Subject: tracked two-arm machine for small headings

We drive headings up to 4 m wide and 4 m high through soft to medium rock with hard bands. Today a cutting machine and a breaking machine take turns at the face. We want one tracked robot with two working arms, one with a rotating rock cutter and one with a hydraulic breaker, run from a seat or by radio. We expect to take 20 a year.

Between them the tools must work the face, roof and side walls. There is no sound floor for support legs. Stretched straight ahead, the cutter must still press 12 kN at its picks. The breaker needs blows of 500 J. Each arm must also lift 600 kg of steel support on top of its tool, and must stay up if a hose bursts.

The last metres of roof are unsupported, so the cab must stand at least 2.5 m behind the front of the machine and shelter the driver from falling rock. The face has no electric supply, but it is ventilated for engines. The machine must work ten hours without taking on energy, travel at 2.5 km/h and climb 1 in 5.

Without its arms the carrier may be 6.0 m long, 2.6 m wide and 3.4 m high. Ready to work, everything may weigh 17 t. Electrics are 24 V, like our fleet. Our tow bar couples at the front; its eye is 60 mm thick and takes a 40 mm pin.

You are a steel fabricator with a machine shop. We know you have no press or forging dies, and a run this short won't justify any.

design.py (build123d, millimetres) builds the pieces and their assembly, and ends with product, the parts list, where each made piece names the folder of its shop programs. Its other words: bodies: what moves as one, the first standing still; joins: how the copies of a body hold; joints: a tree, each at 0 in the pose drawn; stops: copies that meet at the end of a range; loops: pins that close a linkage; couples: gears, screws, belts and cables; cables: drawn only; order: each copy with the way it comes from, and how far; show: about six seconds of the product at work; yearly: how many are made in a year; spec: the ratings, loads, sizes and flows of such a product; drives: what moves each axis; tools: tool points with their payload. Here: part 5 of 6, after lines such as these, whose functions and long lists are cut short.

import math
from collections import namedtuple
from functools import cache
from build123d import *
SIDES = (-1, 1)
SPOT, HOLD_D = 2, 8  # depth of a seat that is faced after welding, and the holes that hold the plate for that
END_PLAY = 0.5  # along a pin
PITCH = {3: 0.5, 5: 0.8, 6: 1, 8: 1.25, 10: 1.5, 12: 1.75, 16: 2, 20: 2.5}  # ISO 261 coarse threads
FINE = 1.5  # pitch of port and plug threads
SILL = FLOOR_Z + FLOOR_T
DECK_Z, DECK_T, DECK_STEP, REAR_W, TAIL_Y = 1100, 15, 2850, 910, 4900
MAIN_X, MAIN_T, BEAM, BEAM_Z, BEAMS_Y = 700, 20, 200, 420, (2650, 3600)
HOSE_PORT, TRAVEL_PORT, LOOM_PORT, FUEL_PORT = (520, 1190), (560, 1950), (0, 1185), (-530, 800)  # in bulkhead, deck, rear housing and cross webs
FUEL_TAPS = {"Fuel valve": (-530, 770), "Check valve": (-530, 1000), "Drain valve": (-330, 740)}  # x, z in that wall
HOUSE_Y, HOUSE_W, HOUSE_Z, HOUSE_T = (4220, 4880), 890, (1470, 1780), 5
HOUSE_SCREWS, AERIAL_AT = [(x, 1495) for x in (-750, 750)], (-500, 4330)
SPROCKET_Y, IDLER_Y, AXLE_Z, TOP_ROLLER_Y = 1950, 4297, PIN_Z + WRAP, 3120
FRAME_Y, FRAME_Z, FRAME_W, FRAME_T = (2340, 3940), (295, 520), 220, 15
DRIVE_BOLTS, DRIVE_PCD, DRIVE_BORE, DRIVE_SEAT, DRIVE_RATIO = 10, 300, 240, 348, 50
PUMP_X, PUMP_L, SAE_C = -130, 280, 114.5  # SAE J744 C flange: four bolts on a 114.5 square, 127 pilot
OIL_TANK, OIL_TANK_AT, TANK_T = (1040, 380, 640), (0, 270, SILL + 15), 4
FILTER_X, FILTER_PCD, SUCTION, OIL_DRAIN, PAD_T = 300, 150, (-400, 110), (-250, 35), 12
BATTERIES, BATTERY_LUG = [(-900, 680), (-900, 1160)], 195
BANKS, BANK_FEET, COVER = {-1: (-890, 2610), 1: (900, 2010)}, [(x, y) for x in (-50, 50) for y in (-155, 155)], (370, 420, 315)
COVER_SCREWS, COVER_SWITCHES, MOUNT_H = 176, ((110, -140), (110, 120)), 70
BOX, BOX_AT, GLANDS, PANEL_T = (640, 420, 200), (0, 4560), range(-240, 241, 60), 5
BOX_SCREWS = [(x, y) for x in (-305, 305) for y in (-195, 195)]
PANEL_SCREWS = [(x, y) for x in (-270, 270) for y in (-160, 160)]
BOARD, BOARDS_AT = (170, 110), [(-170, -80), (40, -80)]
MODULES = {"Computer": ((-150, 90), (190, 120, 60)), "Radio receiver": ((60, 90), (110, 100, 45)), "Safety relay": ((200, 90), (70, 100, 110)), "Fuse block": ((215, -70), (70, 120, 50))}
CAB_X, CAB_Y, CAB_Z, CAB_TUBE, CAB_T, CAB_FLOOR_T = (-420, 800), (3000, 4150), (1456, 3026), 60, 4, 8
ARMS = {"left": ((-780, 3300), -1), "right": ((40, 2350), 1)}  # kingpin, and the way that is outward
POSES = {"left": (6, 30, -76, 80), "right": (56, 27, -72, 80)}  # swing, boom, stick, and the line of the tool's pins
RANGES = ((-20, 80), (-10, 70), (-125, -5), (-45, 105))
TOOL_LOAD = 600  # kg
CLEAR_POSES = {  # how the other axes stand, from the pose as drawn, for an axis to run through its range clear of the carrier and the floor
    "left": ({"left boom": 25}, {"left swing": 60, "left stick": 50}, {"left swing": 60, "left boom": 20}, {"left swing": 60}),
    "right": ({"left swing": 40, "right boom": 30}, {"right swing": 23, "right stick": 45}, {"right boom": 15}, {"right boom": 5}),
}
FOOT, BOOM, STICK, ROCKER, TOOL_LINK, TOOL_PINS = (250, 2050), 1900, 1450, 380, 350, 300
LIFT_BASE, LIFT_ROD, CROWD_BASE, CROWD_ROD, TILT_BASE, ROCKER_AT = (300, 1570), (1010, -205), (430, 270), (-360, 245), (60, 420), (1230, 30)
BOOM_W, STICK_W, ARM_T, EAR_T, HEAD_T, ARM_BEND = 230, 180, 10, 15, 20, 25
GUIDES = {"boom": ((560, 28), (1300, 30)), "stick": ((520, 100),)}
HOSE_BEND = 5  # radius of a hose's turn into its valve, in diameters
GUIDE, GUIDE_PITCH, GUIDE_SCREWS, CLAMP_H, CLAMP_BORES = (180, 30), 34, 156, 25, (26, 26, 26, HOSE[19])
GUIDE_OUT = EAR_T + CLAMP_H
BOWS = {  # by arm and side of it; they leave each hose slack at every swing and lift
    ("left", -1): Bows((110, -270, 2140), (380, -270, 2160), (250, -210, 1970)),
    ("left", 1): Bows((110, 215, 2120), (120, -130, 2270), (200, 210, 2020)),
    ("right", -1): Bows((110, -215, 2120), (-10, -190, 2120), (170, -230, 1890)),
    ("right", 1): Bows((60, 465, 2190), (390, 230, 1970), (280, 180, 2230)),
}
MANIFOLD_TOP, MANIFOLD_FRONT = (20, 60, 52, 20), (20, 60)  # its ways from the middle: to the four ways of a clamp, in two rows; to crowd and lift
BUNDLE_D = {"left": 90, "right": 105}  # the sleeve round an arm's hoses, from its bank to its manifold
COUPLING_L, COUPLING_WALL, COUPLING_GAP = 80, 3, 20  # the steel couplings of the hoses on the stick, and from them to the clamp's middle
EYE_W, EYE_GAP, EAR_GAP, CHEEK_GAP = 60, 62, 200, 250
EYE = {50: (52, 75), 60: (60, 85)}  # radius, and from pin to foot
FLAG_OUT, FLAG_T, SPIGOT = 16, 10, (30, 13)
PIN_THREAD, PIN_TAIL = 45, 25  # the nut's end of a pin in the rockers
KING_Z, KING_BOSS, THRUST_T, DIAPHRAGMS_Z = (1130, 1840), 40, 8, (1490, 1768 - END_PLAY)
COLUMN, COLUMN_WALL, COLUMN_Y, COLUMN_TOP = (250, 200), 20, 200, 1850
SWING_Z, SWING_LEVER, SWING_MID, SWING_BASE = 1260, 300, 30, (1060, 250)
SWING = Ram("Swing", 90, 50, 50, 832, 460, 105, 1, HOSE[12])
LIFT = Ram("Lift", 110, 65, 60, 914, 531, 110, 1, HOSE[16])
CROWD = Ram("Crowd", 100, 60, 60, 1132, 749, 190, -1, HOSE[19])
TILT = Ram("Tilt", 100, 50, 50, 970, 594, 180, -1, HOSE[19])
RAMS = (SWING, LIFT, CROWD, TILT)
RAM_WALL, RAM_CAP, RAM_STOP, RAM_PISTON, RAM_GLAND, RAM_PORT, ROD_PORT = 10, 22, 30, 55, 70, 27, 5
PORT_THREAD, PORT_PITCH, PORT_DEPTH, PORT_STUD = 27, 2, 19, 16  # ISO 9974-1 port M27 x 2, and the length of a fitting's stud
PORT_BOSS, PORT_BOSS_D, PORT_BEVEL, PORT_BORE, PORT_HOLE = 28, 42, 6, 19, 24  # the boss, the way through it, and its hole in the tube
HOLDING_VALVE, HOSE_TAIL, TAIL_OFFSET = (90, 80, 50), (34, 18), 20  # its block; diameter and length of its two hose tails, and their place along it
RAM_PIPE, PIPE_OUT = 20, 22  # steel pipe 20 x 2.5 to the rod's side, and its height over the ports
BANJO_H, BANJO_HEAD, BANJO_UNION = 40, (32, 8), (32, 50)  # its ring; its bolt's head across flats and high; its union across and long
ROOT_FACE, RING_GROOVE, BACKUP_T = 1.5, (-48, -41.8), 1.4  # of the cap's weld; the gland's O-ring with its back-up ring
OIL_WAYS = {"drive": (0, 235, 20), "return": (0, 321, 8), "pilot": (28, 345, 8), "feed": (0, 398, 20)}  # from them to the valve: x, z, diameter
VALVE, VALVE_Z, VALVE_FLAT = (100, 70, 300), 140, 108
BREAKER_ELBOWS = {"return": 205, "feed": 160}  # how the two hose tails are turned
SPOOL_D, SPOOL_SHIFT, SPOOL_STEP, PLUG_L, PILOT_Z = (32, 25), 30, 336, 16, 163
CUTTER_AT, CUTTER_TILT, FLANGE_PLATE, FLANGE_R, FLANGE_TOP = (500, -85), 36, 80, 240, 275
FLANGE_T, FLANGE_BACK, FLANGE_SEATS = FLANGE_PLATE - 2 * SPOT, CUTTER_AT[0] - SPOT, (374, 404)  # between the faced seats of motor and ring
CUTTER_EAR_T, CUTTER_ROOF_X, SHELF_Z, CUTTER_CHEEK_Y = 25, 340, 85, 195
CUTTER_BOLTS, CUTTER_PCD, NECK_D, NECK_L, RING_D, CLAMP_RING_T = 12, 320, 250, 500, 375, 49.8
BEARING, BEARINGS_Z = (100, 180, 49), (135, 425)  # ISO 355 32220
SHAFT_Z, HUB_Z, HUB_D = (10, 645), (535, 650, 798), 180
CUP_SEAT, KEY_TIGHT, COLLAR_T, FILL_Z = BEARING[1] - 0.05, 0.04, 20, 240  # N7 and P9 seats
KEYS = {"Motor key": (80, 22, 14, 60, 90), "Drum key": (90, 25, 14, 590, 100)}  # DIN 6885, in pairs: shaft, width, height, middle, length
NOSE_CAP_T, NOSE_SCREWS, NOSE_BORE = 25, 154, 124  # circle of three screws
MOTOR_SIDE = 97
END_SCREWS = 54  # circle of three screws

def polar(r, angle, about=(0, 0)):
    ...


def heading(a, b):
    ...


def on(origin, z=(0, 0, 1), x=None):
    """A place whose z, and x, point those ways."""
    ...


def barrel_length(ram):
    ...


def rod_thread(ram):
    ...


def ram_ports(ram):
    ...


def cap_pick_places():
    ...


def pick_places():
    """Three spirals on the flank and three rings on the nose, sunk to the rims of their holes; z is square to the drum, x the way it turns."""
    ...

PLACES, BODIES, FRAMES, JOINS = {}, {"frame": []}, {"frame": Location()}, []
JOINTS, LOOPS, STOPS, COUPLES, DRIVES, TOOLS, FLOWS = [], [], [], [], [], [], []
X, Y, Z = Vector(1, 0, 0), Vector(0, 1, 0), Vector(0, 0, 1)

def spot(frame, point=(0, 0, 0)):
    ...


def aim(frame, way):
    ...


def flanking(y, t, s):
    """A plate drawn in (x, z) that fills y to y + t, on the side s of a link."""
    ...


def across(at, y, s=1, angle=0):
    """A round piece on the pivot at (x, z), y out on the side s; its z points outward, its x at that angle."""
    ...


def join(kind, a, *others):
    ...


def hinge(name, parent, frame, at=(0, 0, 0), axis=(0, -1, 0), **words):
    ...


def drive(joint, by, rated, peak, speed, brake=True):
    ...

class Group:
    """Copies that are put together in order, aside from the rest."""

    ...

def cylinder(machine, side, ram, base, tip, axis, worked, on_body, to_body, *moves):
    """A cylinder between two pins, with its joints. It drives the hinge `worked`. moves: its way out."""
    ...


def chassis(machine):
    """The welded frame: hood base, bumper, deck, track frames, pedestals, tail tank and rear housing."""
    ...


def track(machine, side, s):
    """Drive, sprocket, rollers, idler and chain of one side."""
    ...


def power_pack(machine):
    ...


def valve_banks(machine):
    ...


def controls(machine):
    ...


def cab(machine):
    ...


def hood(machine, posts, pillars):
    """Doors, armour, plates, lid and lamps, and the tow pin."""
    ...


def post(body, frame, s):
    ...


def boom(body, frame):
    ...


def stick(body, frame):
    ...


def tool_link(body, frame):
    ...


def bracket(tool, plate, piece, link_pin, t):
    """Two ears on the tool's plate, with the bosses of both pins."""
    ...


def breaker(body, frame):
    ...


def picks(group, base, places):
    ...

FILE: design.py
def cutter(body, frame):
    tool, axis = Group("cutter", body, frame), on((CUTTER_AT[0], 0, CUTTER_AT[1]), (1, 0, 0), (0, 0, 1))
    plate, top = tool.put("Flange plate", axis), CUTTER_AT[1] + FLANGE_TOP
    ears = bracket(tool, plate, "Cutter ear", polar(TOOL_PINS, CUTTER_TILT), CUTTER_EAR_T)
    roof = tool.put("Cutter roof", Pos(0, 0, top - EAR_T), weld=[plate, *ears])
    for s, ear in zip(SIDES, ears):
        shelf = tool.put("Cutter shelf", on((0, 0, SHELF_Z + HEAD_T * (s < 0)), (0, 0, s)), Y * s, weld=[plate, ear])
        tool.put("Cutter cheek", flanking(CUTTER_CHEEK_Y, HEAD_T, s), Y * s, weld=[plate, shelf])
    tool.put("Hook", on((FLANGE_BACK + FLANGE_PLATE - 115, 12.5, top), (0, -1, 0)), Z, weld=[plate, roof])
    tool.frame = FRAMES["right head"] = frame * axis
    spindle, shaft = Group("spindle", body, tool.frame), Group("cutter shaft", "cutter", tool.frame)
    housing, core = spindle.put("Bearing housing"), shaft.put("Cutter shaft")
    for name, (d, _, h, middle, _) in KEYS.items():
        for s in SIDES:
            shaft.put(name, on((s * (d / 2 - 0.625 * h), 0, middle), (s, 0, 0), (0, 0, 1)), travel=20, press=[core])
    for group, place in ((shaft, Pos(0, 0, BEARINGS_Z[1])), (spindle, on((0, 0, BEARINGS_Z[0] + BEARING[2]), (0, 0, -1)))):
        cone, cup = group.unit(-Z, 500, ("Bearing cone", place, "cutter"), ("Bearing cup", place, body))
        join("press", cone, core)
        join("press", cup, housing)
        if group is shaft:
            spindle.fit(shaft, Z, 500)
    spindle.put("Shaft nut", Pos(0, 0, BEARINGS_Z[0] - 20), -Z, 180, "cutter")
    spindle.put("Face seal", Pos(0, 0, NECK_L - 18), travel=220, press=[housing])
    spindle.put("Fill plug", on((NECK_D / 2 - 0.5, 0, FILL_Z), (1, 0, 0)), travel=15)
    tool.fit(spindle, Z, 120)
    tool.put("Spacer ring", Pos(0, 0, FLANGE_T), travel=650)
    tool.put("Clamp ring", Pos(0, 0, FLANGE_T + COLLAR_T), travel=650)
    motor = [tool.note("Cutter motor", Location()), tool.note("Cutter rotor", Location(), "cutter")]
    tool.step(motor, None, None, path=tool.path(Z * -121, X * -450))
    for k in range(CUTTER_BOLTS):
        x, y = polar(CUTTER_PCD / 2, 360 * k / CUTTER_BOLTS)
        aside = Y * math.copysign(1, y)
        tool.steer("Cap screw M20x150", on((x, y, -30), (0, 0, -1)), Z * -152, *((aside * 10, Z * -140, aside * 300) if x > 1 and abs(y) > EAR_GAP / 2 else ()))
    for s in SIDES:
        tool.several("Port elbow M27", [on((x, s * MOTOR_SIDE, -215), (0, s, 0), (0, 0, -1)) for x in (-32, 32)], 22)
    drum = Group("drum", "cutter", tool.frame)
    shell = drum.put("Drum")
    drum.put("Drum hub", weld=[shell])  # all round at the nose, and to the web through the rear mouth
    picks(drum, shell, pick_places())
    tool.fit(drum, Z, 400)
    tool.body = "cutter"
    tool.put("End plate", Pos(0, 0, HUB_Z[1]), travel=160)
    tool.screws("Cap screw M12x35", Pos(0, 0, HUB_Z[1] + 12), [polar(END_SCREWS / 2, 60 + 120 * k) for k in range(3)])
    nose = Group("nose cap", "cutter", tool.frame)
    picks(nose, nose.put("Nose cap"), cap_pick_places())
    tool.fit(nose, Z, 100)
    tool.screws("Cap screw M12x30", Pos(0, 0, HUB_Z[2] + NOSE_CAP_T - 13), [polar(NOSE_SCREWS / 2, 60 + 120 * k) for k in range(3)])
    hinge("cutter", body, tool.frame, axis=Z)
    drive("cutter", motor, 3600, 4300, 480, brake=False)  # nine tenths of what 1000 cm3 give at the pump's and the relief's pressure
    TOOLS.append({"on": housing, "at": spot(tool.frame, (0, 0, NECK_L)), "payload_kg": TOOL_LOAD})
    return tool


def arm(machine, side, make_tool, own_line):
    """own_line: the angle from the tool's axis to the line of its two pins."""
    ((x, y), s), pose = ARMS[side], POSES[side]
    names = swing, lift, crowd, tilt = [f"{side} {word}" for word in ("swing", "boom", "stick", "tool")]
    rocker, link = f"{side} rocker", f"{side} link"
    link_pin = polar(TOOL_PINS, pose[3], (STICK, 0))
    span = math.dist(ROCKER_AT, link_pin)
    lean = heading(ROCKER_AT, link_pin) + math.degrees(math.acos((ROCKER**2 + span**2 - TOOL_LINK**2) / (2 * ROCKER * span)))
    knuckle = polar(ROCKER, lean, ROCKER_AT)
    FRAMES[swing] = Pos(x, y, 0) * Rot(0, 0, s * pose[0] - 90)
    for body, parent, at, angle in ((lift, swing, FOOT, pose[1]), (crowd, lift, (BOOM, 0), pose[2]), (tilt, crowd, (STICK, 0), pose[3] - own_line), (rocker, crowd, ROCKER_AT, lean), (link, crowd, knuckle, heading(knuckle, link_pin))):
        FRAMES[body] = FRAMES[parent] * Pos(at[0], 0, at[1]) * Rot(0, -angle, 0)
    axes = [hinge(body, parent, FRAMES[body], (0, 0, FOOT[1] * (body == swing)), Z * s if body == swing else -Y, range=[v - now for v in ends], after=after)
            for body, parent, now, ends, after in zip(names, ["frame"] + names, pose, RANGES, CLEAR_POSES[side])]
    hinge(rocker, crowd, FRAMES[rocker])
    hinge(link, rocker, FRAMES[link])
    LOOPS.append({"between": [link, tilt], "at": spot(FRAMES[link], (TOOL_LINK, 0, 0)), "axis": aim(FRAMES[link], Y)})
    point = lambda body, at: spot(FRAMES[body], (at[0], 0, at[1]))
    pinned = lambda d, length, body, at, angle=0, piece=None: machine.pin(d, length, FRAMES[body] * across(at, length / 2, -s, angle), body, piece=piece)
    far_end = lambda body, length, angle=0: FRAMES[body] * across((0, 0), length / 2 + END_PLAY, s, angle)
    pins = aim(FRAMES[swing], Y)

    anchor, lever = Pos(x - s * SWING_BASE[0], y - SWING_BASE[1], SWING_Z) * Rot(0, 0, 90), FRAMES[swing] * Rot(0, 0, -s * SWING_MID) * Pos(SWING_LEVER, 0, SWING_Z)
    cylinder(machine, side, SWING, spot(anchor), spot(lever), Z * -s, axes[0], "frame", swing, Z * 115)
    machine.put("Thrust washer", Pos(x, y, KING_Z[0] + KING_BOSS), X * s, 200)
    machine.fit(post(swing, FRAMES[swing], s), path=machine.path(Vector(aim(FRAMES[swing], X)) * 345, Z * 2000))
    machine.pin(90, KING_Z[1] - KING_Z[0], Pos(x, y, KING_Z[1]) * Rot(0, 0, 90), "frame", nipple=False)
    machine.sensor(FRAMES[swing] * Pos(0, 0, KING_Z[1] + SPIGOT[1]), "Deep sensor lever", "frame", swing)
    machine.pin(50, 112, anchor * Pos(0, 0, 56), "frame")
    machine.pin(50, 112, lever * Pos(0, 0, 56), swing, X * 300, Z * 2000)
    top = Pos(x, y + COLUMN_Y + COLUMN[1] / 2, COLUMN_TOP + EAR_T)
    machine.put("Hose manifold", top)
    machine.screws("Bolt M10x25", top * Pos(0, 0, 12), [(-95, 0), (95, 0)])

    machine.fit(boom(lift, FRAMES[lift]), Z)
    pinned(70, 300, swing, FOOT, -90)
    machine.sensor(far_end(lift, 300), "Sensor lever", swing, lift)
    cylinder(machine, side, LIFT, point(swing, LIFT_BASE), point(lift, LIFT_ROD), pins, axes[1], swing, lift, X * 140, Z * 75 - Y * s * 80, Y * -s * 175)
    pinned(60, 300, swing, LIFT_BASE, 90)
    pinned(60, 250, lift, LIFT_ROD, 90)

    machine.fit(stick(crowd, FRAMES[crowd]), aim(FRAMES[lift], X))
    pinned(70, 300, lift, (BOOM, 0), 180)
    machine.sensor(far_end(crowd, 300), "Deep sensor lever", lift, crowd)
    cylinder(machine, side, CROWD, point(lift, CROWD_BASE), point(crowd, CROWD_ROD), -Vector(pins), axes[2], lift, crowd)
    pinned(60, 112, lift, CROWD_BASE, -90)
    pinned(60, 180, crowd, CROWD_ROD, 90)

    for k in SIDES:
        machine.put("Rocker", FRAMES[rocker] * flanking(EAR_GAP / 2, 25, k), aim(FRAMES[swing], Y * k), body=rocker)
    pinned(50, CHEEK_GAP, rocker, (0, 0), 0, "Rocker pin")
    machine.put("Pin nut", far_end(rocker, CHEEK_GAP), travel=35, body=rocker)
    machine.sensor(far_end(rocker, CHEEK_GAP + 2 * PIN_TAIL, 180 - lean), "Deep sensor lever", rocker, crowd)
    cylinder(machine, side, TILT, point(crowd, TILT_BASE), point(rocker, (ROCKER, 0)), -Vector(pins), axes[3], crowd, rocker)
    pinned(50, 180, crowd, TILT_BASE, 180)
    machine.fit(tool_link(link, FRAMES[link]), aim(FRAMES[link], X))
    for k in SIDES:
        machine.put("Eye spacer", FRAMES[rocker] * across((ROCKER, 0), EYE_W / 2 + END_PLAY, k), aim(FRAMES[rocker], X), 150, rocker)
    pinned(50, CHEEK_GAP, rocker, (ROCKER, 0), 180, "Knuckle pin")
    machine.put("Pin nut", far_end(link, CHEEK_GAP), travel=35, body=rocker)
    machine.put("Grease nipple", far_end(link, CHEEK_GAP + 2 * PIN_TAIL), travel=20, body=rocker)
    machine.fit(make_tool(tilt, FRAMES[tilt]), aim(FRAMES[tilt] * Rot(0, 30 - own_line, 0), X))
    for at in ((0, 0), polar(TOOL_PINS, own_line)):
        pinned(50, CHEEK_GAP, tilt, at)


def build():
    """The whole machine in the order of assembly."""
    machine = Group("machine")
    posts, pillars = chassis(machine)
    for side, s in zip(ARMS, SIDES):
        track(machine, side, s)
    power_pack(machine)
    hood(machine, posts, pillars)
    controls(machine)
    arm(machine, "right", cutter, CUTTER_TILT)
    arm(machine, "left", breaker, 90)
    valve_banks(machine)
    cab(machine)
    return machine.steps


ORDER = build()


# ======== What each piece is made of, or bought as

S235, S355, C45, CRMO, CASE, IRON, NBR = "mild steel S235", "structural steel S355", "steel C45", "alloy steel 42CrMo4", "case-hardening steel 16MnCr5", "ductile iron", "rubber NBR"
STAINLESS = "stainless steel 304"
ORANGE, DARK, PALE_PAINT, GREY, YELLOW = "#c4502a paint", "#2c313b paint", "#d6d2c4 paint", "#6f6e6a paint", "#c9a227 paint"
TRACK, HUB, DRUM, STEEL, ZINC, RUBBER, LENS = "#35322f paint", "#6b4a30 paint", "#4a4240 paint", "steel", "zinc steel", "black rubber", "white plastic"
STANDARDS = {"Bolt": "ISO4017", "Cap screw": "ISO4762", "Lock nut": "ISO7040", "Nut": "ISO4032"}  # screws are grade 10.9 and plain nuts class 10, set with threadlocker


def thread(d, start, run, male=False, pitch=None):
    return {"male": male, "d": d, "pitch": pitch or PITCH[d], "from": list(start), "to": list(Vector(start) + run)}


def made(material, finish, *names, **words):
    return {name: {"folder": name.lower().replace(" ", "_"), "material": material, "finish": finish, **words} for name in names}


def bought(name, finish, grams, material="steel", **words):
    return {"bought": name, "finish": finish, "material": material, "grams": grams, **words}


PIECES = {
    **made(S355, DARK, "Hood floor", "Bulkhead", "Floor rib", "Belly plate", "Skid bar", "Front frame", "Corner post", "Main plate", "Cross beam", "Cross web",
           "Deck rib", "Long deck rib", "Deck", "Track bottom", "Track side", "Track top", "Track end", "Drive plate", "Cab riser", "Riser cap", "Hand cover",
           "Left armour", "Right armour", "Centre plate", "Lid", "Lid band", "Lid facet", "Boss 50x25", "Flag 90", "Flag 50", "Flag 70", "Flag 60",
           "Flange plate", "Cutter ear", "Cutter roof", "Hook", "Bearing housing", "Spacer ring", "Clamp ring", "Cap plate",
           "Keel plate", "Column rib", "Drive strap", "Adjuster stop", "Track step", "Cutter shelf", "Cutter cheek"),

    **made(S355, ORANGE, "Tow pocket", "Tow jaw", "Bumper front", "Bumper corner", "Bumper side", "Bumper cap", "Tow beam", "Hood side", "Door stop", "Corner skirt",
           "Column", "Column cap", "Column gusset", "King lug", "King fork", "King foot", "King boss", "Anchor block", "Anchor lug", "House side", "House front", "House back",
           "Tail shell", "Tail front", "Tail end", "Hood door", "Cylinder cap 90", "Eye 50", "Port boss", "King tube", "Swing lever", "Diaphragm", "Post lug", "Cheek",
           "Boss 70x25", "Boss 60x119", "Boom floor", "Boom back", "Boom baffle", "Boom side", "Hose guide", "Foot sleeve", "Boss 70x50", "Boom chin", "Belly lug",
           "Boss 60x94", "Boom lug", "Boss 60x25", "Cylinder cap 110", "Eye 60", "Stick floor", "Stick back", "Stick side", "Stick head", "Boss 60x59", "Boss 50x59",
           "Elbow sleeve", "Stick sleeve", "Cylinder cap 100", "Rocker", "Link web", "Link tube", "Link bar", "Left hood side", "Boom doubler", "Floor baffle"),
    **made(STAINLESS, STEEL, "Tail pipe"),
    **made(S235, YELLOW, "Handrail"),
    **made(S235, DARK, "Oil tank front", "Oil tank back", "Oil tank end", "Tank pad", "Sensor pad", "Grab pocket", "House cover", "House cover end", "Valve cover",
           "Valve cover end", "Cab floor", "Lamp tab", "Service hatch"),
    **made(S235, PALE_PAINT, "Pale plate", "Nameplate", "Cab side", "Cab doorway", "Cab front", "Cab back", "Cab roof", "Cab door"),
    **made(CRMO, ZINC, "Tow pin"),
    **made(S235, ZINC, "Mounting panel", "Eye spacer", "End plate"),
    **made("FR4", "green plastic", "Valve driver"),
    **made(CASE, STEEL, "Bush 50", "Thrust washer", "Bush 90", "Bush 70", "Bush 60", "Impact ring", "Chisel bush", "Breaker piston", "Spool"),
    **made(CRMO, STEEL, "Pin 90x710", "Pin 50x112", "Pin 70x300", "Pin 60x300", "Pin 60x250", "Pin 60x112", "Pin 60x180", "Pin 50x250", "Pin 50x180", "Cutter shaft",
           "Chisel", "Retainer pin", "Seal sleeve", "Rocker pin", "Knuckle pin"),
    **made("cast steel", DRUM, "Drum"),
    **made(S355, DRUM, "Drum hub", "Nose cap"),
    **made(S355, "#8f9396 paint", "Breaker ear"),
    **made(CRMO, GREY, "Front head", "Breaker cylinder", "Back head"),
    **made(S355, PALE_PAINT, "Cab post", "Cab mullion", "Cab cross rail", "Cab side rail", "Cab sill", "Roof guard"),
    **made(S355, ORANGE, "Swing barrel", threads=[thread(SWING.bore + 6, (0, 0, barrel_length(SWING)), -28 * Z, pitch=2)]),
    **made(C45, "chrome", "Swing rod", threads=[thread(rod_thread(SWING), (0, 0, 0), 44 * Z, True, 2)]),
    **made(IRON, ORANGE, "Gland 90", threads=[thread(SWING.bore + 6, (0, 0, -5), -22 * Z, True, 2)]),
    **made(C45, STEEL, "Piston 90", threads=[thread(rod_thread(SWING), (0, 0, 0), RAM_PISTON * Z, pitch=2)]),
    **made(S355, ORANGE, "Lift barrel", threads=[thread(LIFT.bore + 6, (0, 0, barrel_length(LIFT)), -28 * Z, pitch=2)]),
    **made(C45, "chrome", "Lift rod", threads=[thread(rod_thread(LIFT), (0, 0, 0), 44 * Z, True, 2)]),
    **made(IRON, ORANGE, "Gland 110", threads=[thread(LIFT.bore + 6, (0, 0, -5), -22 * Z, True, 2)]),
    **made(C45, STEEL, "Piston 110", threads=[thread(rod_thread(LIFT), (0, 0, 0), RAM_PISTON * Z, pitch=2)]),
    **made(S355, ORANGE, "Crowd barrel", threads=[thread(CROWD.bore + 6, (0, 0, barrel_length(CROWD)), -28 * Z, pitch=2)]),
    **made(C45, "chrome", "Crowd rod", threads=[thread(rod_thread(CROWD), (0, 0, 0), 44 * Z, True, 2)]),
    **made(IRON, ORANGE, "Gland 100", threads=[thread(CROWD.bore + 6, (0, 0, -5), -22 * Z, True, 2)]),
    **made(C45, STEEL, "Piston 100", threads=[thread(rod_thread(CROWD), (0, 0, 0), RAM_PISTON * Z, pitch=2)]),
    **made(S355, ORANGE, "Tilt barrel", threads=[thread(TILT.bore + 6, (0, 0, barrel_length(TILT)), -28 * Z, pitch=2)]),
    **made(C45, "chrome", "Tilt rod", threads=[thread(rod_thread(TILT), (0, 0, 0), 44 * Z, True, 2)]),
    **made(IRON, ORANGE, "Gland 100x50", threads=[thread(TILT.bore + 6, (0, 0, -5), -22 * Z, True, 2)]),
    **made(C45, STEEL, "Piston 100x50", threads=[thread(rod_thread(TILT), (0, 0, 0), RAM_PISTON * Z, pitch=2)]),
    **made(C45, GREY, "Valve housing", threads=[thread(36, (0, 0, VALVE_Z), (PLUG_L + 3) * Z, pitch=FINE)]),
    "Weld nut": bought("DIN 929 weld nut M10", STEEL, 10, threads=[thread(10, (0, 0, 0), 8 * Z)]),
    "Fuel cap": bought("weld-on filler neck DN80 with vented locking cap and dipstick", ZINC, 900),
    "Port elbow M16": bought("elbow M16 x 1.5 with retained face seal for ISO 9974-1 ports, and hose tail", ZINC, 190, threads=[thread(16, (0, 0, -11), 11 * Z, True, 1.5)]),
    "Bulkhead trim": bought("edge trim for 12 mm plate", RUBBER, 110, "rubber EPDM"),
    "Deck trim": bought("edge trim for 15 mm plate", RUBBER, 60, "rubber EPDM"),
    "House trim": bought("edge trim for 5 mm plate", RUBBER, 110, "rubber EPDM"),
    "Frame grommet": bought("grommet for a 34 mm hole in 20 mm plate", RUBBER, 15, "rubber EPDM"),
    "Drive case": bought("travel drive: piston motor 80 cm3 with spring brake in a planetary reducer 50:1", DARK, 78000, threads=[thread(16, (*polar(DRIVE_PCD / 2, 360 * k / DRIVE_BOLTS), -FRAME_W / 2 - SPOT), 25 * Z) for k in range(DRIVE_BOLTS)]),
    "Drive rotor": bought("travel drive: piston motor 80 cm3 with spring brake in a planetary reducer 50:1", STEEL, 12000),
    "Drive hub": bought("travel drive: piston motor 80 cm3 with spring brake in a planetary reducer 50:1", HUB, 62000, threads=[thread(16, (*polar(DRIVE_PCD / 2, 360 * k / DRIVE_BOLTS), -49.5), 29.5 * Z) for k in range(DRIVE_BOLTS)]),
    "Sprocket": bought("track sprocket, 25 teeth, for a chain of 171 mm pitch", TRACK, 42000),
    "Track adjuster": bought("track idler with yoke, recoil spring and grease adjuster, for a chain of 171 mm pitch", TRACK, 38000, threads=[thread(20, (FRAME_W / 2 - FRAME_T, y, 0), -35 * X) for y in (-50, 50)]),
    "Recoil spring": bought("track idler with yoke, recoil spring and grease adjuster, for a chain of 171 mm pitch", TRACK, 22000),
    "Idler yoke": bought("track idler with yoke, recoil spring and grease adjuster, for a chain of 171 mm pitch", TRACK, 28000),
    "Idler": bought("track idler with yoke, recoil spring and grease adjuster, for a chain of 171 mm pitch", TRACK, 75000),
    "Roller axle": bought("bottom track roller 140 mm, oil-filled", TRACK, 7000),
    "Roller": bought("bottom track roller 140 mm, oil-filled", TRACK, 15000),
    "Top roller stand": bought("carrier roller 140 mm on its stand, oil-filled", TRACK, 11000),
    "Top roller": bought("carrier roller 140 mm on its stand, oil-filled", TRACK, 15000),
    "Chain": bought("track group: chain of 171 mm pitch, 40 links, with bolted 400 mm triple-grouser shoes", TRACK, 545000),
    "Return filter": bought("tank-top return filter 300 L/min with breather, drain port and flange seal", DARK, 5500),
    "Suction strainer": bought("suction strainer with flange and its seal, 300 L/min", DARK, 3000),
    "Level sensor": bought("oil level and temperature sensor 24 V", ZINC, 300, threads=[thread(16, (0, 0, -12), 12 * Z, True, 1.5)]),
    "Rubber mount": bought("rubber mount 96 x 70, two M16 studs", RUBBER, 900, "mild steel S235", threads=[thread(16, (0, 0, -18), 18 * Z, True), thread(16, (0, 0, MOUNT_H), 37 * Z, True)]),
    "Engine": bought("diesel engine 75 kW, four cylinders, with gear pump for the fan, starter and alternator 24 V 80 A", GREY, 400000, threads=[thread(12, (PUMP_X, s * SAE_C / 2, t * SAE_C / 2), 28 * X) for s in SIDES for t in SIDES]),
    "Pump": bought("load-sensing axial piston pump 60 cm3, 28 MPa, with summing power limiter 64 kW for the pair, SAE C", DARK, 34000, threads=[thread(12, (s * SAE_C / 2, t * SAE_C / 2, PUMP_L), -28 * Z) for s in SIDES for t in SIDES]),
    "Cooler": bought("ducted water and oil cooler 85 kW with hydraulic fan 3.5 kW, 2.4 m3/s, and its valve 24 V 20 W", DARK, 62000, "aluminium 3003-H14"),
    "Battery": bought("lead battery 12 V 100 Ah with hold-down", "black plastic", 26000, "PP"),
    "Terminal fuse": bought("battery post clamp with two fuses, 400 A and 100 A", ZINC, 350),
    "Air filter": bought("engine air filter with bracket", "black plastic", 6000, "PP"),
    "Exhaust scrubber": bought("diesel particulate filter and silencer with bracket and band clamp", STEEL, 24000),
    "Door handle": bought("weld-on bow handle 150 mm", DARK, 350),
    "Latch body": bought("quarter-turn cam latch with spring detents and L handle, for a 22 mm hole", DARK, 60, threads=[thread(22, (0, 0, -16), 16 * Z, True, FINE)]),
    "Latch handle": bought("quarter-turn cam latch with spring detents and L handle, for a 22 mm hole", DARK, 190, threads=[thread(6, (0, 0, -20.2), 12 * Z)]),
    "Panel nut": bought("panel nut M22 x 1.5", ZINC, 10, threads=[thread(22, (0, 0, 0), 5 * Z, pitch=FINE)]),
    "Latch cam": bought("cranked cam with inside handle, 8 mm square, for a quarter-turn latch", ZINC, 85),
    "Frame leaf": bought("weld-on hinge 100 mm with a stop at 100 degrees", DARK, 190),
    "Door leaf": bought("weld-on hinge 100 mm with a stop at 100 degrees", DARK, 190),
    "Socket hatch": bought("three-flap panel of service sockets, 24 V 10 A", PALE_PAINT, 900),
    "Hood lamp": bought("square LED work lamp 24 V 45 W IP69", "#b9c0c6 paint", 1700, threads=[thread(16, (0, 0, -30), 30 * Z, True)]),
    "Hood lens": bought("square LED work lamp 24 V 45 W IP69", LENS, 150, "PC"),
    "Pre-cleaner": bought("cyclone air pre-cleaner, 100 mm, with its band clamp", "#9a9a96 plastic", 2200, "PP"),
    "Linch pin": bought("DIN 11023 linch pin clip 8 mm", ZINC, 35),
    "Control box": bought("steel enclosure 640 x 420 x 200, IP66, with cable glands", PALE_PAINT, 19000, threads=[thread(6, (*at, z), -depth * Z) for points, z, depth in ((BOX_SCREWS, 20 + BOX[2], 16), (PANEL_SCREWS, 40, 14)) for at in points]),
    "Computer": bought("vehicle computer 24 V 25 W with CAN, Ethernet and tilt sensor", "dark grey plastic", 1600, "PA6"),
    "Radio receiver": bought("radio remote receiver 24 V 3 W with CAN", "dark grey plastic", 450, "PA6"),
    "Safety relay": bought("safety relay 24 V, two channels, with contactor 25 A", "dark grey plastic", 600, "PA6"),
    "Fuse block": bought("fuse block 24 V, 12 ways with return bar, 100 A", "dark grey plastic", 400, "PA6"),
    "Board pillar": bought("hexagon spacer M3 x 10, male and female", ZINC, 2, threads=[thread(3, (0, 0, -6), 6 * Z, True), thread(3, (0, 0, 10), -7 * Z)]),
    "Control box lid": bought("gasketed lid for an enclosure 640 x 420", PALE_PAINT, 6200),
    "Aerial": bought("low-profile aerial 2.4 GHz, M16 stud", "black plastic", 200, "ABS", threads=[thread(16, (0, 0, -28), 28 * Z, True)]),
    "Wiper 50": bought("wiper for a 50 mm rod, 40 MPa", RUBBER, 12, NBR),
    "Rod seal 50": bought("rod seal U-cup for a 50 mm rod, 40 MPa", RUBBER, 12, NBR),
    "Guide ring 50": bought("rod guide ring for a 50 mm rod, 40 MPa", RUBBER, 12, "TPU"),
    "O-ring 90": bought("O-ring 83.8 x 3.55, NBR 90", RUBBER, 4, NBR),
    "Piston seal 90": bought("compact piston seal with guide rings 90 x 76 x 31, 40 MPa", RUBBER, 60, NBR),
    **{piece: bought(name, ZINC, grams, threads=[thread(PORT_THREAD, (0, 0, -PORT_STUD), PORT_STUD * Z, True, PORT_PITCH)]) for piece, name, grams in (
        ("Holding valve", "banjo twin overcentre valve 35 MPa, 120 L/min, stud M27 x 2 of 18 mm bore with its face seal, and hose tails", 2700),
        ("Port banjo", "high-flow banjo M27 x 2 of 16 mm bore with face seal for ISO 9974-1 ports, and union for 20 mm pipe, 40 MPa", 520))},
    "Grease nipple": bought("DIN 3404 button-head grease nipple M16 x 1.5", ZINC, 35, threads=[thread(16, (0, 0, -12), 12 * Z, True, FINE)]),
    "Angle sensor": bought("magnetic angle sensor with lever, 5 V, 0.5 to 4.5 V, IP69", DARK, 300, threads=[thread(16, (0, 0, -16), 16 * Z, True)]),
    "Deep sensor lever": bought("magnetic angle sensor with lever, 5 V, 0.5 to 4.5 V, IP69", ZINC, 220),
    "Hose manifold": bought("bulkhead hose manifold, 12 ways of 19 mm bore, 35 MPa", ZINC, 7000),
    "Sensor lever": bought("magnetic angle sensor with lever, 5 V, 0.5 to 4.5 V, IP69", ZINC, 200),
    "Wiper 65": bought("wiper for a 65 mm rod, 40 MPa", RUBBER, 12, NBR),
    "Rod seal 65": bought("rod seal U-cup for a 65 mm rod, 40 MPa", RUBBER, 12, NBR),
    "Guide ring 65": bought("rod guide ring for a 65 mm rod, 40 MPa", RUBBER, 12, "TPU"),
    "O-ring 110": bought("O-ring 103.8 x 3.55, NBR 90", RUBBER, 4, NBR),
    "Piston seal 110": bought("compact piston seal with guide rings 110 x 96 x 31, 40 MPa", RUBBER, 60, NBR),
    "Wiper 60": bought("wiper for a 60 mm rod, 40 MPa", RUBBER, 12, NBR),
    "Rod seal 60": bought("rod seal U-cup for a 60 mm rod, 40 MPa", RUBBER, 12, NBR),
    "Guide ring 60": bought("rod guide ring for a 60 mm rod, 40 MPa", RUBBER, 12, "TPU"),
    "O-ring 100": bought("O-ring 93.8 x 3.55, NBR 90", RUBBER, 4, NBR),
    "Piston seal 100": bought("compact piston seal with guide rings 100 x 86 x 31, 40 MPa", RUBBER, 60, NBR),
    "Motor key": bought("DIN 6885 A key 22 x 14 x 90", STEEL, 205),
    "Drum key": bought("DIN 6885 A key 25 x 14 x 100", STEEL, 260),
    "Bearing cone": bought("tapered roller bearing 32220", STEEL, 3400),
    "Bearing cup": bought("tapered roller bearing 32220", STEEL, 1600),
    "Shaft nut": bought("lock nut KMK 19, M95 x 2, with its own locking screw", STEEL, 700, threads=[thread(95, (0, 0, 0), 20 * Z, pitch=2)]),
    "Face seal": bought("cassette shaft seal 120 x 190 x 15", RUBBER, 600, NBR),
    "Fill plug": bought("DIN 906 taper plug M16 x 1.5", ZINC, 12, threads=[thread(16, (0, 0, -10), 10 * Z, True, FINE)]),
    "Cutter motor": bought("radial piston motor 1000 cm3, 35 MPa, hollow keyed shaft 80", DARK, 92000, threads=[thread(27, (x, s * MOTOR_SIDE, -215), -22 * s * Y, pitch=2) for s in SIDES for x in (-32, 32)]),
    "Cutter rotor": bought("radial piston motor 1000 cm3, 35 MPa, hollow keyed shaft 80", STEEL, 14000),
    "Port elbow M27": bought("elbow M27 x 2 with retained face seal for ISO 9974-1 ports, and hose tail", ZINC, 750, threads=[thread(27, (0, 0, -19), 19 * Z, True, 2)]),
    "Pick holder": bought("weld-on holder for a round-shank pick 20 mm", DRUM, 480),
    "Pick": bought("round-shank carbide pick 20 mm with retainer clip", DRUM, 130),
    "Rod seal 70": bought("percussion step seal for a 70 mm rod, 40 MPa, 15 m/s", RUBBER, 15, NBR),
    "Rod seal 66": bought("percussion step seal for a 66 mm rod, 40 MPa, 15 m/s", RUBBER, 15, NBR),
    "Gas seal 66": bought("percussion gas seal for a 66 mm rod, 10 MPa, 15 m/s", RUBBER, 15, NBR),
    "Wiper 70": bought("percussion wiper for a 70 mm rod, 15 m/s", RUBBER, 12, NBR),
    "Wiper 75": bought("dust wiper for a 75 mm chisel", RUBBER, 12, NBR),
    "Stop pin": bought("ISO 8752 spring pin 10 x 80", STEEL, 31, "spring steel"),
    **{f"Backup ring {ram.bore}": bought(f"back-up ring {ram.bore - 6.2:g} x {ram.bore} x {BACKUP_T}, 55 Shore D", RUBBER, 2, "TPU") for ram in RAMS},
    "Pin nut": bought("lock nut KMK 9, M45 x 1.5, with its own locking screw", STEEL, 160, threads=[thread(PIN_THREAD, (0, 0, 0), 13 * Z, pitch=FINE)]),
    "Clamp half": bought("half of a rubber-lined hose clamp, three ways to 26 mm and one of 28", "black plastic", 130, "PA6-GF30"),
    **{piece: bought(name, ZINC, grams, threads=[thread(16, (0, 0, -12), 12 * Z, True, FINE)]) for piece, name, grams in (
        ("Fuel valve", "fuel shut-off valve 24 V 12 W, normally closed, with hand cock and water separator", 900),
        ("Check valve", "fuel return check valve M16 x 1.5 with hose tail", 140), ("Drain valve", "drain valve M16 x 1.5 with hose tail", 150))},
    "Exhaust elbow": bought("mandrel-bent exhaust elbow 90 degrees, 84 x 2", STEEL, 1400, STAINLESS),
    "Diffuser": bought("exhaust fume diluter for an 84 mm pipe, with flange", STEEL, 1300, STAINLESS),
    "Cab mount": bought("captive cab mount 110 x 70, 100 kN pull-out, two M20 studs", DARK, 3200, threads=[thread(20, (0, 0, -18), 18 * Z, True), thread(20, (0, 0, MOUNT_H + CAB_FLOOR_T + CAB_TUBE - 10), 34 * Z, True)]),
    "Door seal": bought("door edge seal 10 x 5, by the metre", RUBBER, 230, "rubber EPDM"),
    "Air unit": bought("cab pressuriser with dust and carbon filters, 24 V 120 W", "black plastic", 7000, "PP"),
    "Head O-ring": bought("O-ring 103 x 3.55, NBR 90", RUBBER, 4, NBR),
    "Tie rod": bought("stud M20 x 530, grade 10.9", STEEL, 1300, threads=[thread(20, (0, 0, 0), -60 * Z, True), thread(20, (0, 0, -530), 45 * Z, True)]),
    "Charge valve": bought("nitrogen charging valve with gauge guard, 10 MPa, taper thread M16 x 1.5", "#1f78b0 paint", 1400, threads=[thread(16, (0, 0, -12), 12 * Z, True, FINE)]),
    "Spool plug": bought("DIN 908 screw plug M36 x 1.5 with its sealing ring", ZINC, 150, threads=[thread(36, (0, 0, -PLUG_L), PLUG_L * Z, True, FINE)]),
    "Port O-ring 20": bought("O-ring 21.89 x 2.62, NBR 90", RUBBER, 1, NBR),
    "Port O-ring 8": bought("O-ring 9.19 x 2.62, NBR 90", RUBBER, 1, NBR),
    "Port elbow M22": bought("elbow M22 x 1.5 with retained face seal for ISO 9974-1 ports, and hose tail", ZINC, 420, threads=[thread(22, (0, 0, -15), 15 * Z, True, 1.5)]),
    "Valve bank": bought("load-sensing proportional valve bank, six sections with port relief valves, 120 L/min, solenoids 24 V 0.8 A", DARK, 42000, threads=[thread(10, (0, s * COVER_SCREWS / 2, COVER[2] - TANK_T), -25 * Z) for s in SIDES]),
    "Isolator": bought("battery isolator switch 24 V 250 A", "#c0281e plastic", 500, "PA6", threads=[thread(22, (0, 0, -12), 12 * Z, True, 1.5)]),
    "Stop button": bought("emergency stop button 22 mm, two contacts, 24 V", "#c0281e plastic", 90, "PA6", threads=[thread(22, (0, 0, -12), 12 * Z, True, 1.5)]),
    "Floor grommet": bought("grommet for a 50 mm hole", RUBBER, 14, "rubber EPDM"),
    "Cable gland": bought("cable gland M22 x 1.5 for 8 to 13 mm, IP68", ZINC, 45, threads=[thread(22, (0, 0, -12), 12 * Z, True, FINE)]),
    "Lever console": bought("lever console with CAN joystick, 24 V", "black plastic", 7000, "ABS", threads=[thread(22, (0, 60, 560), -14 * Z, pitch=1.5)]),
    "Pedals": bought("twin travel pedal with CAN, 24 V", DARK, 5000),
    "Monitor": bought("screen with stereo camera and lidar on a stand, 24 V 30 W", "black plastic", 7500, "ABS"),
    "Seat": bought("suspension seat with belt", "black plastic", 38000, "PP"),
    "Windscreen": bought("laminated safety glass 6 mm, cut as windscreen", "clear", 8700, "glass"),
    "Quarter glass": bought("laminated safety glass 6 mm, cut as quarter glass", "clear", 1500, "glass"),
    "Rear glass": bought("toughened safety glass 6 mm, cut as rear glass, the break-out second exit", "clear", 8700, "glass"),
    "Side glass": bought("laminated safety glass 6 mm, cut as side glass", "clear", 6000, "glass"),
    "Round lamp": bought("round LED work lamp 24 V 45 W IP69", DARK, 900, threads=[thread(10, (0, 0, -19), 19 * Z, True)]),
    "Round lens": bought("round LED work lamp 24 V 45 W IP69", LENS, 100, "PC"),
    "Wiper": bought("pantograph wiper with motor 24 V 40 W", "black paint", 1800, threads=[thread(10, (0, 0, -19), 19 * Z, True)]),
    **{name: {"bought": f"{STANDARDS[kind]} {size}", "finish": ZINC} for name in PLACES for kind, _, size in [name.rpartition(" ")] if kind in STANDARDS},
}


# ======== Hoses and looms

CABLES = []


def via(name, *points):
    """Points in the frame of a body, or of a tool's head; three more numbers give the way the cable runs there."""
    return [(name.replace("head", "tool"), Vector(spot(FRAMES[name], p[:3])), Vector(aim(FRAMES[name], p[3:])) if p[3:] else None) for p in points]


def lay(d, stops, finish=RUBBER):
    """Where no way is given, the cable runs level through a high or low point, and does not swing past it."""
    ways = [(b[1] - a[1]).normalized() for a, b in zip(stops, stops[1:])]
    even = lambda a, b: Vector(*(u + v if u * v > 0 else 0.001 * (u + v) for u, v in zip(a, b)))
    CABLES.append({"d": d, "finish": finish, "through": [[body, [round(v, 1) for v in at], [round(v, 3) for v in (way or even(before, after)).normalized()]]
                                                         for (body, at, way), before, after in zip(stops, ways[:1] + ways, ways + ways[-1:])]})


def fixed(d, *points, finish=RUBBER):
    lay(d, via("frame", *points), finish)


def valve_port(side, ram, k, come):
    """A hose's last quarter turn, into the side k of a cylinder's holding valve. come: the side that it comes from, in degrees from the cylinder's x toward its z."""
    x, z = ram.bore / 2 + RAM_WALL + PORT_BOSS + HOLDING_VALVE[2] / 2, EYE[ram.pin][1] + RAM_CAP + RAM_PORT + TAIL_OFFSET * k
    y, r, (u, w) = HOLDING_VALVE[1] / 2 + HOSE_TAIL[1], HOSE_BEND * ram.hose, polar(1, come)
    return via(f"{side} {ram.name.lower()} barrel", *((x + u * r * (1 - c), k * (y + r * s), z + w * r * (1 - c), -u * s, -k * c, -w * s) for a in (90, 45, 0) for c, s in [polar(1, a)]))


def guide_hole(link, width, guide, k, hole, before=0):
    return via(link, (guide[0] - before, k * (width / 2 + GUIDE_OUT), guide[1] + GUIDE_PITCH * (hole - 1.5), 1, 0, 0))


def coupling(side, k, hole):
    """The two ends of a hose's coupling, which lies in line with the stick's guide."""
    return [stop for before in (COUPLING_GAP + COUPLING_L, COUPLING_GAP) for stop in guide_hole(f"{side} stick", STICK_W, GUIDES["stick"][0], k, hole, before)]


def along_arm(side, k, hole):
    """From the manifold round the post, up the side k of the boom and over the elbow to the stick's guide."""
    (x, y), s = ARMS[side]
    boom, stick, arch = f"{side} boom", f"{side} stick", (150, 190, 230, 330)[hole]
    stops = via("frame", (x + k * MANIFOLD_TOP[hole], y + COLUMN_Y + 80 + 40 * (hole % 2), COLUMN_TOP + EAR_T + 90, 0, 0, 1))
    u, v, w = BOWS[side, k].stick
    stops += via(f"{side} swing", (u - 25 * hole, v, w + 38 * hole, 1, k * 0.25, 0.35))
    for guide in GUIDES["boom"]:
        stops += guide_hole(boom, BOOM_W, guide, k, hole)
    stops += via(boom, (BOOM - 190 - 20 * hole, k * 160, arch - 55, 1, 0, 0.55))
    stops += via(stick, (40, k * 160, arch + 15, 1, 0, 0.1))
    return stops + coupling(side, k, hole)[:1] + guide_hole(stick, STICK_W, GUIDES["stick"][0], k, hole)


def arm_hoses(side):
    (x, y), s = ARMS[side]
    swing, boom, stick, head = (f"{side} {word}" for word in ("swing", "boom", "stick", "head"))
    for k in SIDES:
        start = lambda n: via("frame", (x + k * MANIFOLD_FRONT[n], y + COLUMN_Y + 65, COLUMN_TOP + 85, 0, -1, 0))
        lay(LIFT.hose, start(1) + via(swing, BOWS[side, k].lift) + valve_port(side, LIFT, k, 140))
        lay(CROWD.hose, start(0) + via(swing, BOWS[side, k].crowd) + valve_port(side, CROWD, -k, 230))
        lay(TILT.hose, along_arm(side, k, 3) + via(stick, (615, k * 130, 190, 1, 0, 1), (655, k * 140, 285, 0, k * 0.15, 1), (605, k * 170, 400, -1, k * 0.2, 1)) + valve_port(side, TILT, -k, 95))
        lay(TILT.hose + 2 * COUPLING_WALL, coupling(side, k, 3), ZINC)
    for ram in RAMS:  # the steel pipe from the valve to the rod's side
        out, (near, far) = ram.bore / 2 + RAM_WALL + PORT_BOSS + PIPE_OUT, [EYE[ram.pin][1] + RAM_CAP + z for z in ram_ports(ram)]
        lay(RAM_PIPE, via(f"{side} {ram.name.lower()} barrel", (out, 0, near + HOLDING_VALVE[0] / 2), (out, 0, far - BANJO_UNION[1])), ORANGE)
    for k, holes in TOOL_HOSES[side].items():
        loop = via(stick, *((u, k * v, w) for u, v, w in TOOL_LOOPS[side, k]))
        for hole, (d, *end) in zip(range(3), holes):
            shift = Vector(aim(FRAMES[stick], (polar(1, 120 * hole)[0], polar(1, 120 * hole)[1], 0))) * 3
            lay(d, along_arm(side, k, hole) + [(body, at + shift, way) for body, at, way in loop] + via(head, *end))
            lay(d + 2 * COUPLING_WALL, coupling(side, k, hole), ZINC)
        lay(GUARD_D[k == s], loop[1:])  # spiral guard
    # One loom runs up the outer side and reaches the four angle sensors
    trunk = along_arm(side, s, 2)
    lay(10, trunk + via(stick, (1000, s * 130, 120)) + via(f"{side} rocker", (0, s * 163, 35, 0, 0, -1)))
    lay(8, trunk[:4] + via(boom, (1700, s * 165, -10), (BOOM - 35, s * 163, 0, 1, 0, 0)))
    lay(8, trunk[:2] + via(swing, (FOOT[0] - 35, s * 163, FOOT[1], 1, 0, 0)))
    fixed(8, (x, y + COLUMN_Y + 65, COLUMN_TOP + 50), (x, y + 100, COLUMN_TOP + 30), (x, y + 35, KING_Z[1] + 26, 0, -1, 0))


GUARD_D = (64, 50)
TOOL_LOOPS = {
    ("right", -1): [(700, 140, -20), (770, 175, -180), (960, 190, -560), (1170, 190, -740), (1500, 190, -720), (1610, 190, -440), (1600, 180, -160)],
    ("right", 1): [(680, 140, -20), (720, 160, -200), (870, 190, -640), (1130, 190, -790), (1520, 190, -660), (1600, 190, -420), (1590, 180, -170)],
    ("left", 1): [(700, 140, -20), (760, 150, -150), (950, 110, -360), (1090, -170, -440), (1480, -250, -400), (1930, -240, -370), (2090, -130, -100)],
}
TOOL_HOSES = {  # by side of the arm: diameter, and the points at the tool
    "right": {-1: [(26, (-32, MOTOR_SIDE + 42, -296, 0, 0, 1)), (26, (32, MOTOR_SIDE + 42, -296, 0, 0, 1)), (16, (95, 175, -260), (95, 150, -30, 0, 0, 1))],
              1: [(26, (-32, -MOTOR_SIDE - 42, -296, 0, 0, 1)), (26, (32, -MOTOR_SIDE - 42, -296, 0, 0, 1))]},
    "left": {1: [(24, (66 * u, -VALVE_FLAT - VALVE[1] - 34, OIL_WAYS[name][1] + 66 * v, -u, 0, -v)) for name, lean in BREAKER_ELBOWS.items() for u, v in [polar(1, lean)]]},
}
for side in ARMS:
    arm_hoses(side)
lay(12, via("left head", *((VALVE[0] / 2 + 25, -VALVE_FLAT - VALVE[1] / 2, z) for z in (PILOT_Z + 48, OIL_WAYS["pilot"][1] - 48))))  # the breaker's pilot hose

# Oil: two pumps of 120 L/min and 25 MPa, one for each bank. They share 64 kW: the cutter and its feed take 120 L/min, or 55 kW, while the breaker rests.
# A bank serves a track, and swing, lift, crowd, tilt and tool of one arm; it signals its highest load back to its pump.
# Crowd and tilt have hoses of 19 mm bore from the bank to their holding valves, lift of 16 and swing of 12.
# The breaker's section is set to 70 L/min and 15 MPa. The cases of the pumps and the three motors drain to the tank by lines of their own.
strainer = (SUCTION[0], OIL_TANK_AT[1] + OIL_TANK[1] / 2 + PAD_T + 60, OIL_TANK_AT[2] + SUCTION[1], 0, 1, 0)
drain = (FILTER_X - 58, OIL_TANK_AT[1], 1492, 1, -0.3, 0)
fixed(50, strainer, (-330, 700, 970), (-320, 860, 1060, 0, 1, 0.4))
fixed(50, strainer, (-500, 710, 970), (-600, 860, 1060, 0, 1, 0.4))
fixed(32, (-600, 1040, 1110, 0, 1, 0), (-590, 1486, 1190, 0, 1, 0), (-680, 1850, 1400), (-660, 2250, 1330), (-630, 2480, 1160), (-815, 2588, 1128, -1, 0, 0))
fixed(32, (-320, 1040, 1090, 0, 1, 0), (-150, 1330, 1130), (330, 1350, 1170), (480, 1486, 1190, 0, 1, 0), (610, 1760, 1160), (825, 1900, 1128, 1, 0, 0))
fixed(10, (-600, 950, 1230, 0, 0, 1), (-580, 1150, 1290), (-555, 1486, 1240, 0, 1, 0), (-680, 1850, 1430), (-660, 2250, 1360), (-640, 2440, 1190), (-815, 2544, 1128, -1, 0, 0))
fixed(10, (-320, 950, 1230, 0, 0, 1), (-290, 1150, 1290), (-150, 1340, 1170), (330, 1360, 1205), (480, 1486, 1235, 0, 1, 0), (610, 1780, 1190), (825, 1944, 1128, 1, 0, 0))
fixed(32, (-815, 2670, 1128, 1, 0, 0), (-590, 2530, 1190), (-610, 2250, 1360), (-600, 1850, 1400), (-520, 1486, 1190, 0, -1, 0), (-330, 1340, 1060), (600, 1400, 1000), (895, 1340, 1000, 1, 0, 0))
fixed(32, (825, 1990, 1122, -1, 0, 0), (650, 1900, 1170), (570, 1486, 1190, 0, -1, 0), (720, 1350, 1150), (895, 1340, 1150, 1, 0, 0))
tee = (-400, 1000, 1380)
fixed(16, (-815, 2714, 1128, 1, 0, 0), (-570, 2560, 1220), (-580, 2250, 1380), (-570, 1850, 1420), (-485, 1486, 1240, 0, -1, 0), (*tee, 0, -1, 0.5), (-200, 560, 1520), (100, 340, 1510), drain)
fixed(16, (825, 2034, 1122, -1, 0, 0), (640, 1930, 1210), (570, 1486, 1240, 0, -1, 0), (300, 1400, 1260), (-200, 1330, 1300), (*tee, 0, -1, 0.5))
for x in (-660, -380):
    fixed(16, (x, 1020, 1185, 0, 0, 1), (*tee, 0, -0.5, 1))
fixed(38, (895, 660, 1560, -1, 0, 0), (640, 480, 1540), (FILTER_X + 58, OIL_TANK_AT[1], 1492, -1, -0.3, 0))
fuel_way = lambda u: [*((FUEL_PORT[0] + u, y, FUEL_PORT[1]) for y in (4300, *BEAMS_Y[::-1])), (-520 + u, 2100, 880), (-560 + u, 1990, 1092, 0, 0, 1), (-450 + u, 1486, 1160, 0, -1, 0), (-100 + u, 1220, 1000 - u)]
fuel_tap = lambda piece, out, up=0: (FUEL_TAPS[piece][0], TAIL_Y - out, FUEL_TAPS[piece][1] + up)
fixed(12, (*fuel_tap("Fuel valve", 90), 0, -1, 0), *fuel_way(0), (100, 1120, 1050, 0, -1, 0))  # fuel
fixed(10, (*fuel_tap("Check valve", 60), 0, -1, 0), *fuel_way(-16), (140, 1120, 1090, 0, -1, 0))  # its return
for z in (0, 40):  # the fan's oil
    fixed(16, (700, 850, 1130 + z, 1, 0, 0), (770, 880, 1170 + z), (825, 985, 1235 + z, 1, 0, 0))
fixed(90, (-550, 1300, 1680, 1, 0, 0), (-200, 1250, 1560), (280, 1185, 1420, 1, 0, 0))  # air
fixed(60, (355, 1215, 1499, 0, 0.35, 1), (350, 1295, 1606, 0, 0.6, 1), finish=STEEL)  # exhaust
for y, z, end in ((1080, 1610, (680, 1000, 1540, -1, -0.3, -0.4)), (850, 890, (700, 900, 900, -1, 0, 0))):  # cooling water
    fixed(45, (895, y, z, -1, 0, 0), end)
for side, s in zip(ARMS, SIDES):
    (x, y), bank, port = ARMS[side][0], BANKS[s], (s * TRAVEL_PORT[0], TRAVEL_PORT[1])
    section = lambda n, k: [(bank[0] - s * 35 * k, bank[1] + 44 * n - 110, DECK_Z + 162, 0, 0, 1), (bank[0] - s * 140, bank[1] + 44 * n - 110, DECK_Z + 262 - 24 * k, -s, 0, 0)]
    for k in SIDES:
        fixed(22, *section(0, k), *([(-560 + 22 * k, 2300, 1400), (-545 + 22 * k, 2010, 1350)] if s < 0 else []), (port[0] + 22 * k, port[1] - 15, DECK_Z, 0, 0, -1), (s * 500, SPROCKET_Y + 25 * k, 620), (s * 630, SPROCKET_Y + 30 * k, AXLE_Z, s, 0, 0))
        across_deck = [(-560, 2780, 1400), (-100, 2890, 1660), (160, 2800, 1450)] if s < 0 else [(560, 1800, 1400), (-400, 1750, 1480)]
        lay(SWING.hose, via("frame", *section(1, k), *((u, v + 14 * k, w) for u, v, w in across_deck)) + via(f"{side} swing barrel", (SWING.bore / 2 + RAM_WALL + PORT_BOSS + HOLDING_VALVE[2], 14 * k, EYE[SWING.pin][1] + RAM_CAP + RAM_PORT, -1, 0, 0)))
    fixed(12, (s * 630, SPROCKET_Y, AXLE_Z + 45, -s, 0, 0), (s * 540, SPROCKET_Y + 10, 680), (port[0], port[1] + 25, DECK_Z, 0, 0, 1), (-570, 1850, 1420, 0, -1, 0) if s < 0 else (640, 1930, 1210, 0.6, -0.4, 0.5))  # drain
    rise = [(-560, 2900, 1150), (-540, 3300, 1150), (-560, 3560, 1400)] if s < 0 else [(600, 2300, 1200), (400, 2640, 1400)]
    fixed(BUNDLE_D[side], (bank[0] - s * 75, bank[1] + 60, DECK_Z + 135, -s, 0, 0.3), *rise, (x + 160 + BUNDLE_D[side], y + 300, 1800), (x + 80, y + 300, COLUMN_TOP + 75, -1, 0, 0))  # the arm's hoses in one sleeve

# Supply rails. Every load has its own return core to the fuse block's return bar; the frame carries no current.
#   24 V main: two batteries and the alternator, 80 A. On the plus post a 400 A fuse feeds the starter (50 mm2) and a 100 A fuse
#     the fuse block (25 mm2), each through an isolator.
#   24 V drives: fuse block, 20 A, through the safety relay to the two valve drivers; each takes 4.8 A at most, 0.8 A a solenoid.
#     The four stop buttons lie in series with the relay's coil: it cuts this rail, the engine and the fuel valve (0.5 A), the spools centre, and
#     the holding valves and the track brakes close.
#   24 V logic: fuse block, 7.5 A, to computer, radio, levers, pedals and screen, which share the CAN bus with the drivers.
#   24 V services: fuse block, by the hood and cab looms: 15 A to six lamps (11 A), 10 A to the cab's air unit and the fan's valve, 10 A to wiper, sockets and level sensor.
#   5 V: each driver's converter, 0.5 A, to its controller and to the four angle sensors of its arm.
RED = "red rubber"
(bx, by), box_z = BOX_AT, DECK_Z + 85
inside = lambda u, v, w, *way: (bx + u, by + v, DECK_Z + 40 + PANEL_T + w, *way)
socket = lambda name, u, way=1: [inside(x + u, y - d / 2 + 14, h + 12, 0, 0, way) for (x, y), (_, d, h) in [MODULES[name]]][0]
at_gland = lambda k: (bx + GLANDS[k], by - 200, box_z, 0, -1, 0)
out_of_box = lambda k, *points: [*points, at_gland(k), (bx + GLANDS[k], HOUSE_Y[0] - 10, box_z, 0, -1, 0)]
cell = lambda n, end: (BATTERIES[n][0] + 50, BATTERIES[n][1] + 140 * end, SILL + 208)
stud = lambda k: (BATTERIES[1][0] + 50, BATTERIES[1][1] + 105 - 40 * k, SILL + 234, 0, 0, 1)
switch = lambda s, n: (BANKS[s][0] + s * COVER_SWITCHES[n][0], BANKS[s][1] + s * COVER_SWITCHES[n][1], DECK_Z + COVER[2] - 45)
fixed(14, (*cell(0, 1), 0, 0, 1), (-850, 920, 1050), (*cell(1, -1), 0, 0, -1))
fixed(14, (*cell(0, -1), 0, 0, 1), (-700, 600, 1150), (-200, 650, 1100), (60, 680, 1050, 0.3, 1, 0))
fixed(12, *out_of_box(8, socket("Fuse block", 14), inside(240, -150, 105, 0, -1, -0.3)), (200, 3900, 1112), (-150, 3100, 1112), (-340, 2500, 1112), (-420, 1800, 1112), (-630, 1486, 1215, 0, -1, 0), (-760, 1000, 1220), (-830, 600, 1100), (*cell(0, -1), 0, 0, -1))
fixed(12, stud(1), (-680, 1380, 1130), (-630, 1486, 1160, 0, 1, 0), (-680, 1900, 1120), (-680, 2300, 1120), (-660, 2710, 1290), (-850, 2790, 1300), (*switch(-1, 0), 0, 0, 1), finish=RED)
fixed(14, stud(0), (-700, 1380, 1070), (-500, 1430, 1000), (300, 1440, 1080), (420, 1486, 1160, 0, 1, 0), (640, 1800, 1300), (860, 1835, 1300), (*switch(1, 0), 0, 0, 1), finish=RED)
fixed(14, (*switch(1, 0), 0, 0, -1), (860, 1820, 1280), (660, 1790, 1270), (620, 1486, 1170, 0, -1, 0), (800, 1300, 830), (790, 620, 830), (500, 560, 940), (260, 735, 1050, -1, 0, 0), finish=RED)
fixed(12, *out_of_box(3, socket("Fuse block", 0), inside(80, -90, 125)), (-100, 3600, 1112), (-400, 2950, 1112), (-660, 2800, 1250), (-850, 2805, 1290), (*switch(-1, 0), 0, 0, 1), finish=RED)

for s, k, (p, q) in ((-1, 1, BOARDS_AT[0]), (1, 6, BOARDS_AT[1])):
    (x, y), (u, v) = ARMS["right" if s > 0 else "left"][0], BANKS[s]
    floor = [(-190, 3900, 1112), (-200, 3200, 1112), (-480, 2900, 1112)] if s < 0 else [(480, 3600, 1112), (560, 2500, 1112)]
    fixed(16, *out_of_box(k, inside(p, q + 40, 23, 0, 0, 1), inside(p + 10, q - 20, 97)), *floor, (u - s * 150, v + 110, DECK_Z + 70, s, 0, 0))  # solenoids and stop button
    fixed(8, (u - s * 150, v + s * 110, DECK_Z + 70, -s, 0, 0), (u - s * 168, v + s * 165, 1250), (u, v + s * 170, 1290), (*switch(s, 1), 0, 0, 1))
    climb = [(-170, 3930, 1130), (-520, 3850, 1150), (-700, 3780, 1500)] if s < 0 else [(-20, 3400, 1112), (-60, 2940, 1112), (-50, 2790, 1500)]
    fixed(10, *out_of_box(3 + s, inside(p + 45, q - 45, 23, 0, 0, 1)), *climb, (x + 20, y + 460, 1850), (x + 20, y + 335, COLUMN_TOP + 60, 0, -1, 0))  # angle sensors
    fixed(6, socket("Safety relay", 0), inside(100, -20, 150), inside(p - 68, q - 38, 25, 0, 0, -1), finish=RED)
    fixed(5, socket("Safety relay", -15), inside((200 + p) / 2, 10, 150), inside(p, q + 40, 23, 0, 0, -1))  # the stop button's cores join the bank's loom at its plug
    fixed(5, socket("Computer", 0), inside(p - 30, -40, 117), inside(p - 48, q - 45, 23, 0, 0, -1))
for name in list(MODULES)[:3]:
    fixed(6, socket("Fuse block", 0), inside((215 + MODULES[name][0][0]) / 2, -30, 155), socket(name, 10, -1), finish=RED)
for u in (-10, 10):  # the stop circuit's cores join the hood and cab looms at their plugs
    fixed(5, socket("Safety relay", u), inside(210 + u, -40, 160), socket("Fuse block", u, -1))
fixed(5, socket("Computer", 30), inside(-40, 50, 115), socket("Radio receiver", -15, -1))
fixed(5, socket("Computer", -30), inside(30, -40, 140), socket("Fuse block", 10, -1))  # CAN, on by the cab loom
fixed(5, socket("Radio receiver", 0), inside(-80, -30, 140), inside(GLANDS[0], -150, 80), at_gland(0), (bx + GLANDS[0] - 40, by - 280, box_z + 60), (*AERIAL_AT, HOUSE_Z[1] - 28, 0, 0, 1))
# The hood loom: alternator and engine, fuel valve, fan's valve, level sensor, sockets and two lamps
junction = (30, 1075, 1400)  # the plug on the engine
forward = [*out_of_box(5, inside(120, -60, 127)), (-120, 3200, 1112), (-300, 2500, 1112), (-380, 1800, 1112), (-420, 1486, 1210, 0, -1, 0), (-120, 1300, 1380)]
fixed(18, socket("Fuse block", -10), *forward, junction)
fixed(6, (*fuel_tap("Fuel valve", 45, 65), 0, 0, 1), (*fuel_tap("Fuel valve", 75, 95), 0, -1, 0), *fuel_way(14), (-40, 1180, 1300), junction)
fixed(10, junction, (-50, 1120, 1460), (-60, 900, 1560), (300, 720, 1480), (520, 755, 1290, 1, 0, 0))
fixed(10, junction, (20, 1250, 1340), (150, 1420, 1300), (700, 1400, 1350), (895, 1340, 1400, 1, 0, 0))
fixed(6, socket("Computer", 40), inside(60, 20, 135), *forward, (-110, 1120, 1470), (-120, 700, 1560), (0, 330, 1560), (0, OIL_TANK_AT[1], OIL_TANK_AT[2] + OIL_TANK[2] + PAD_T + 45, 0, 0, -1))
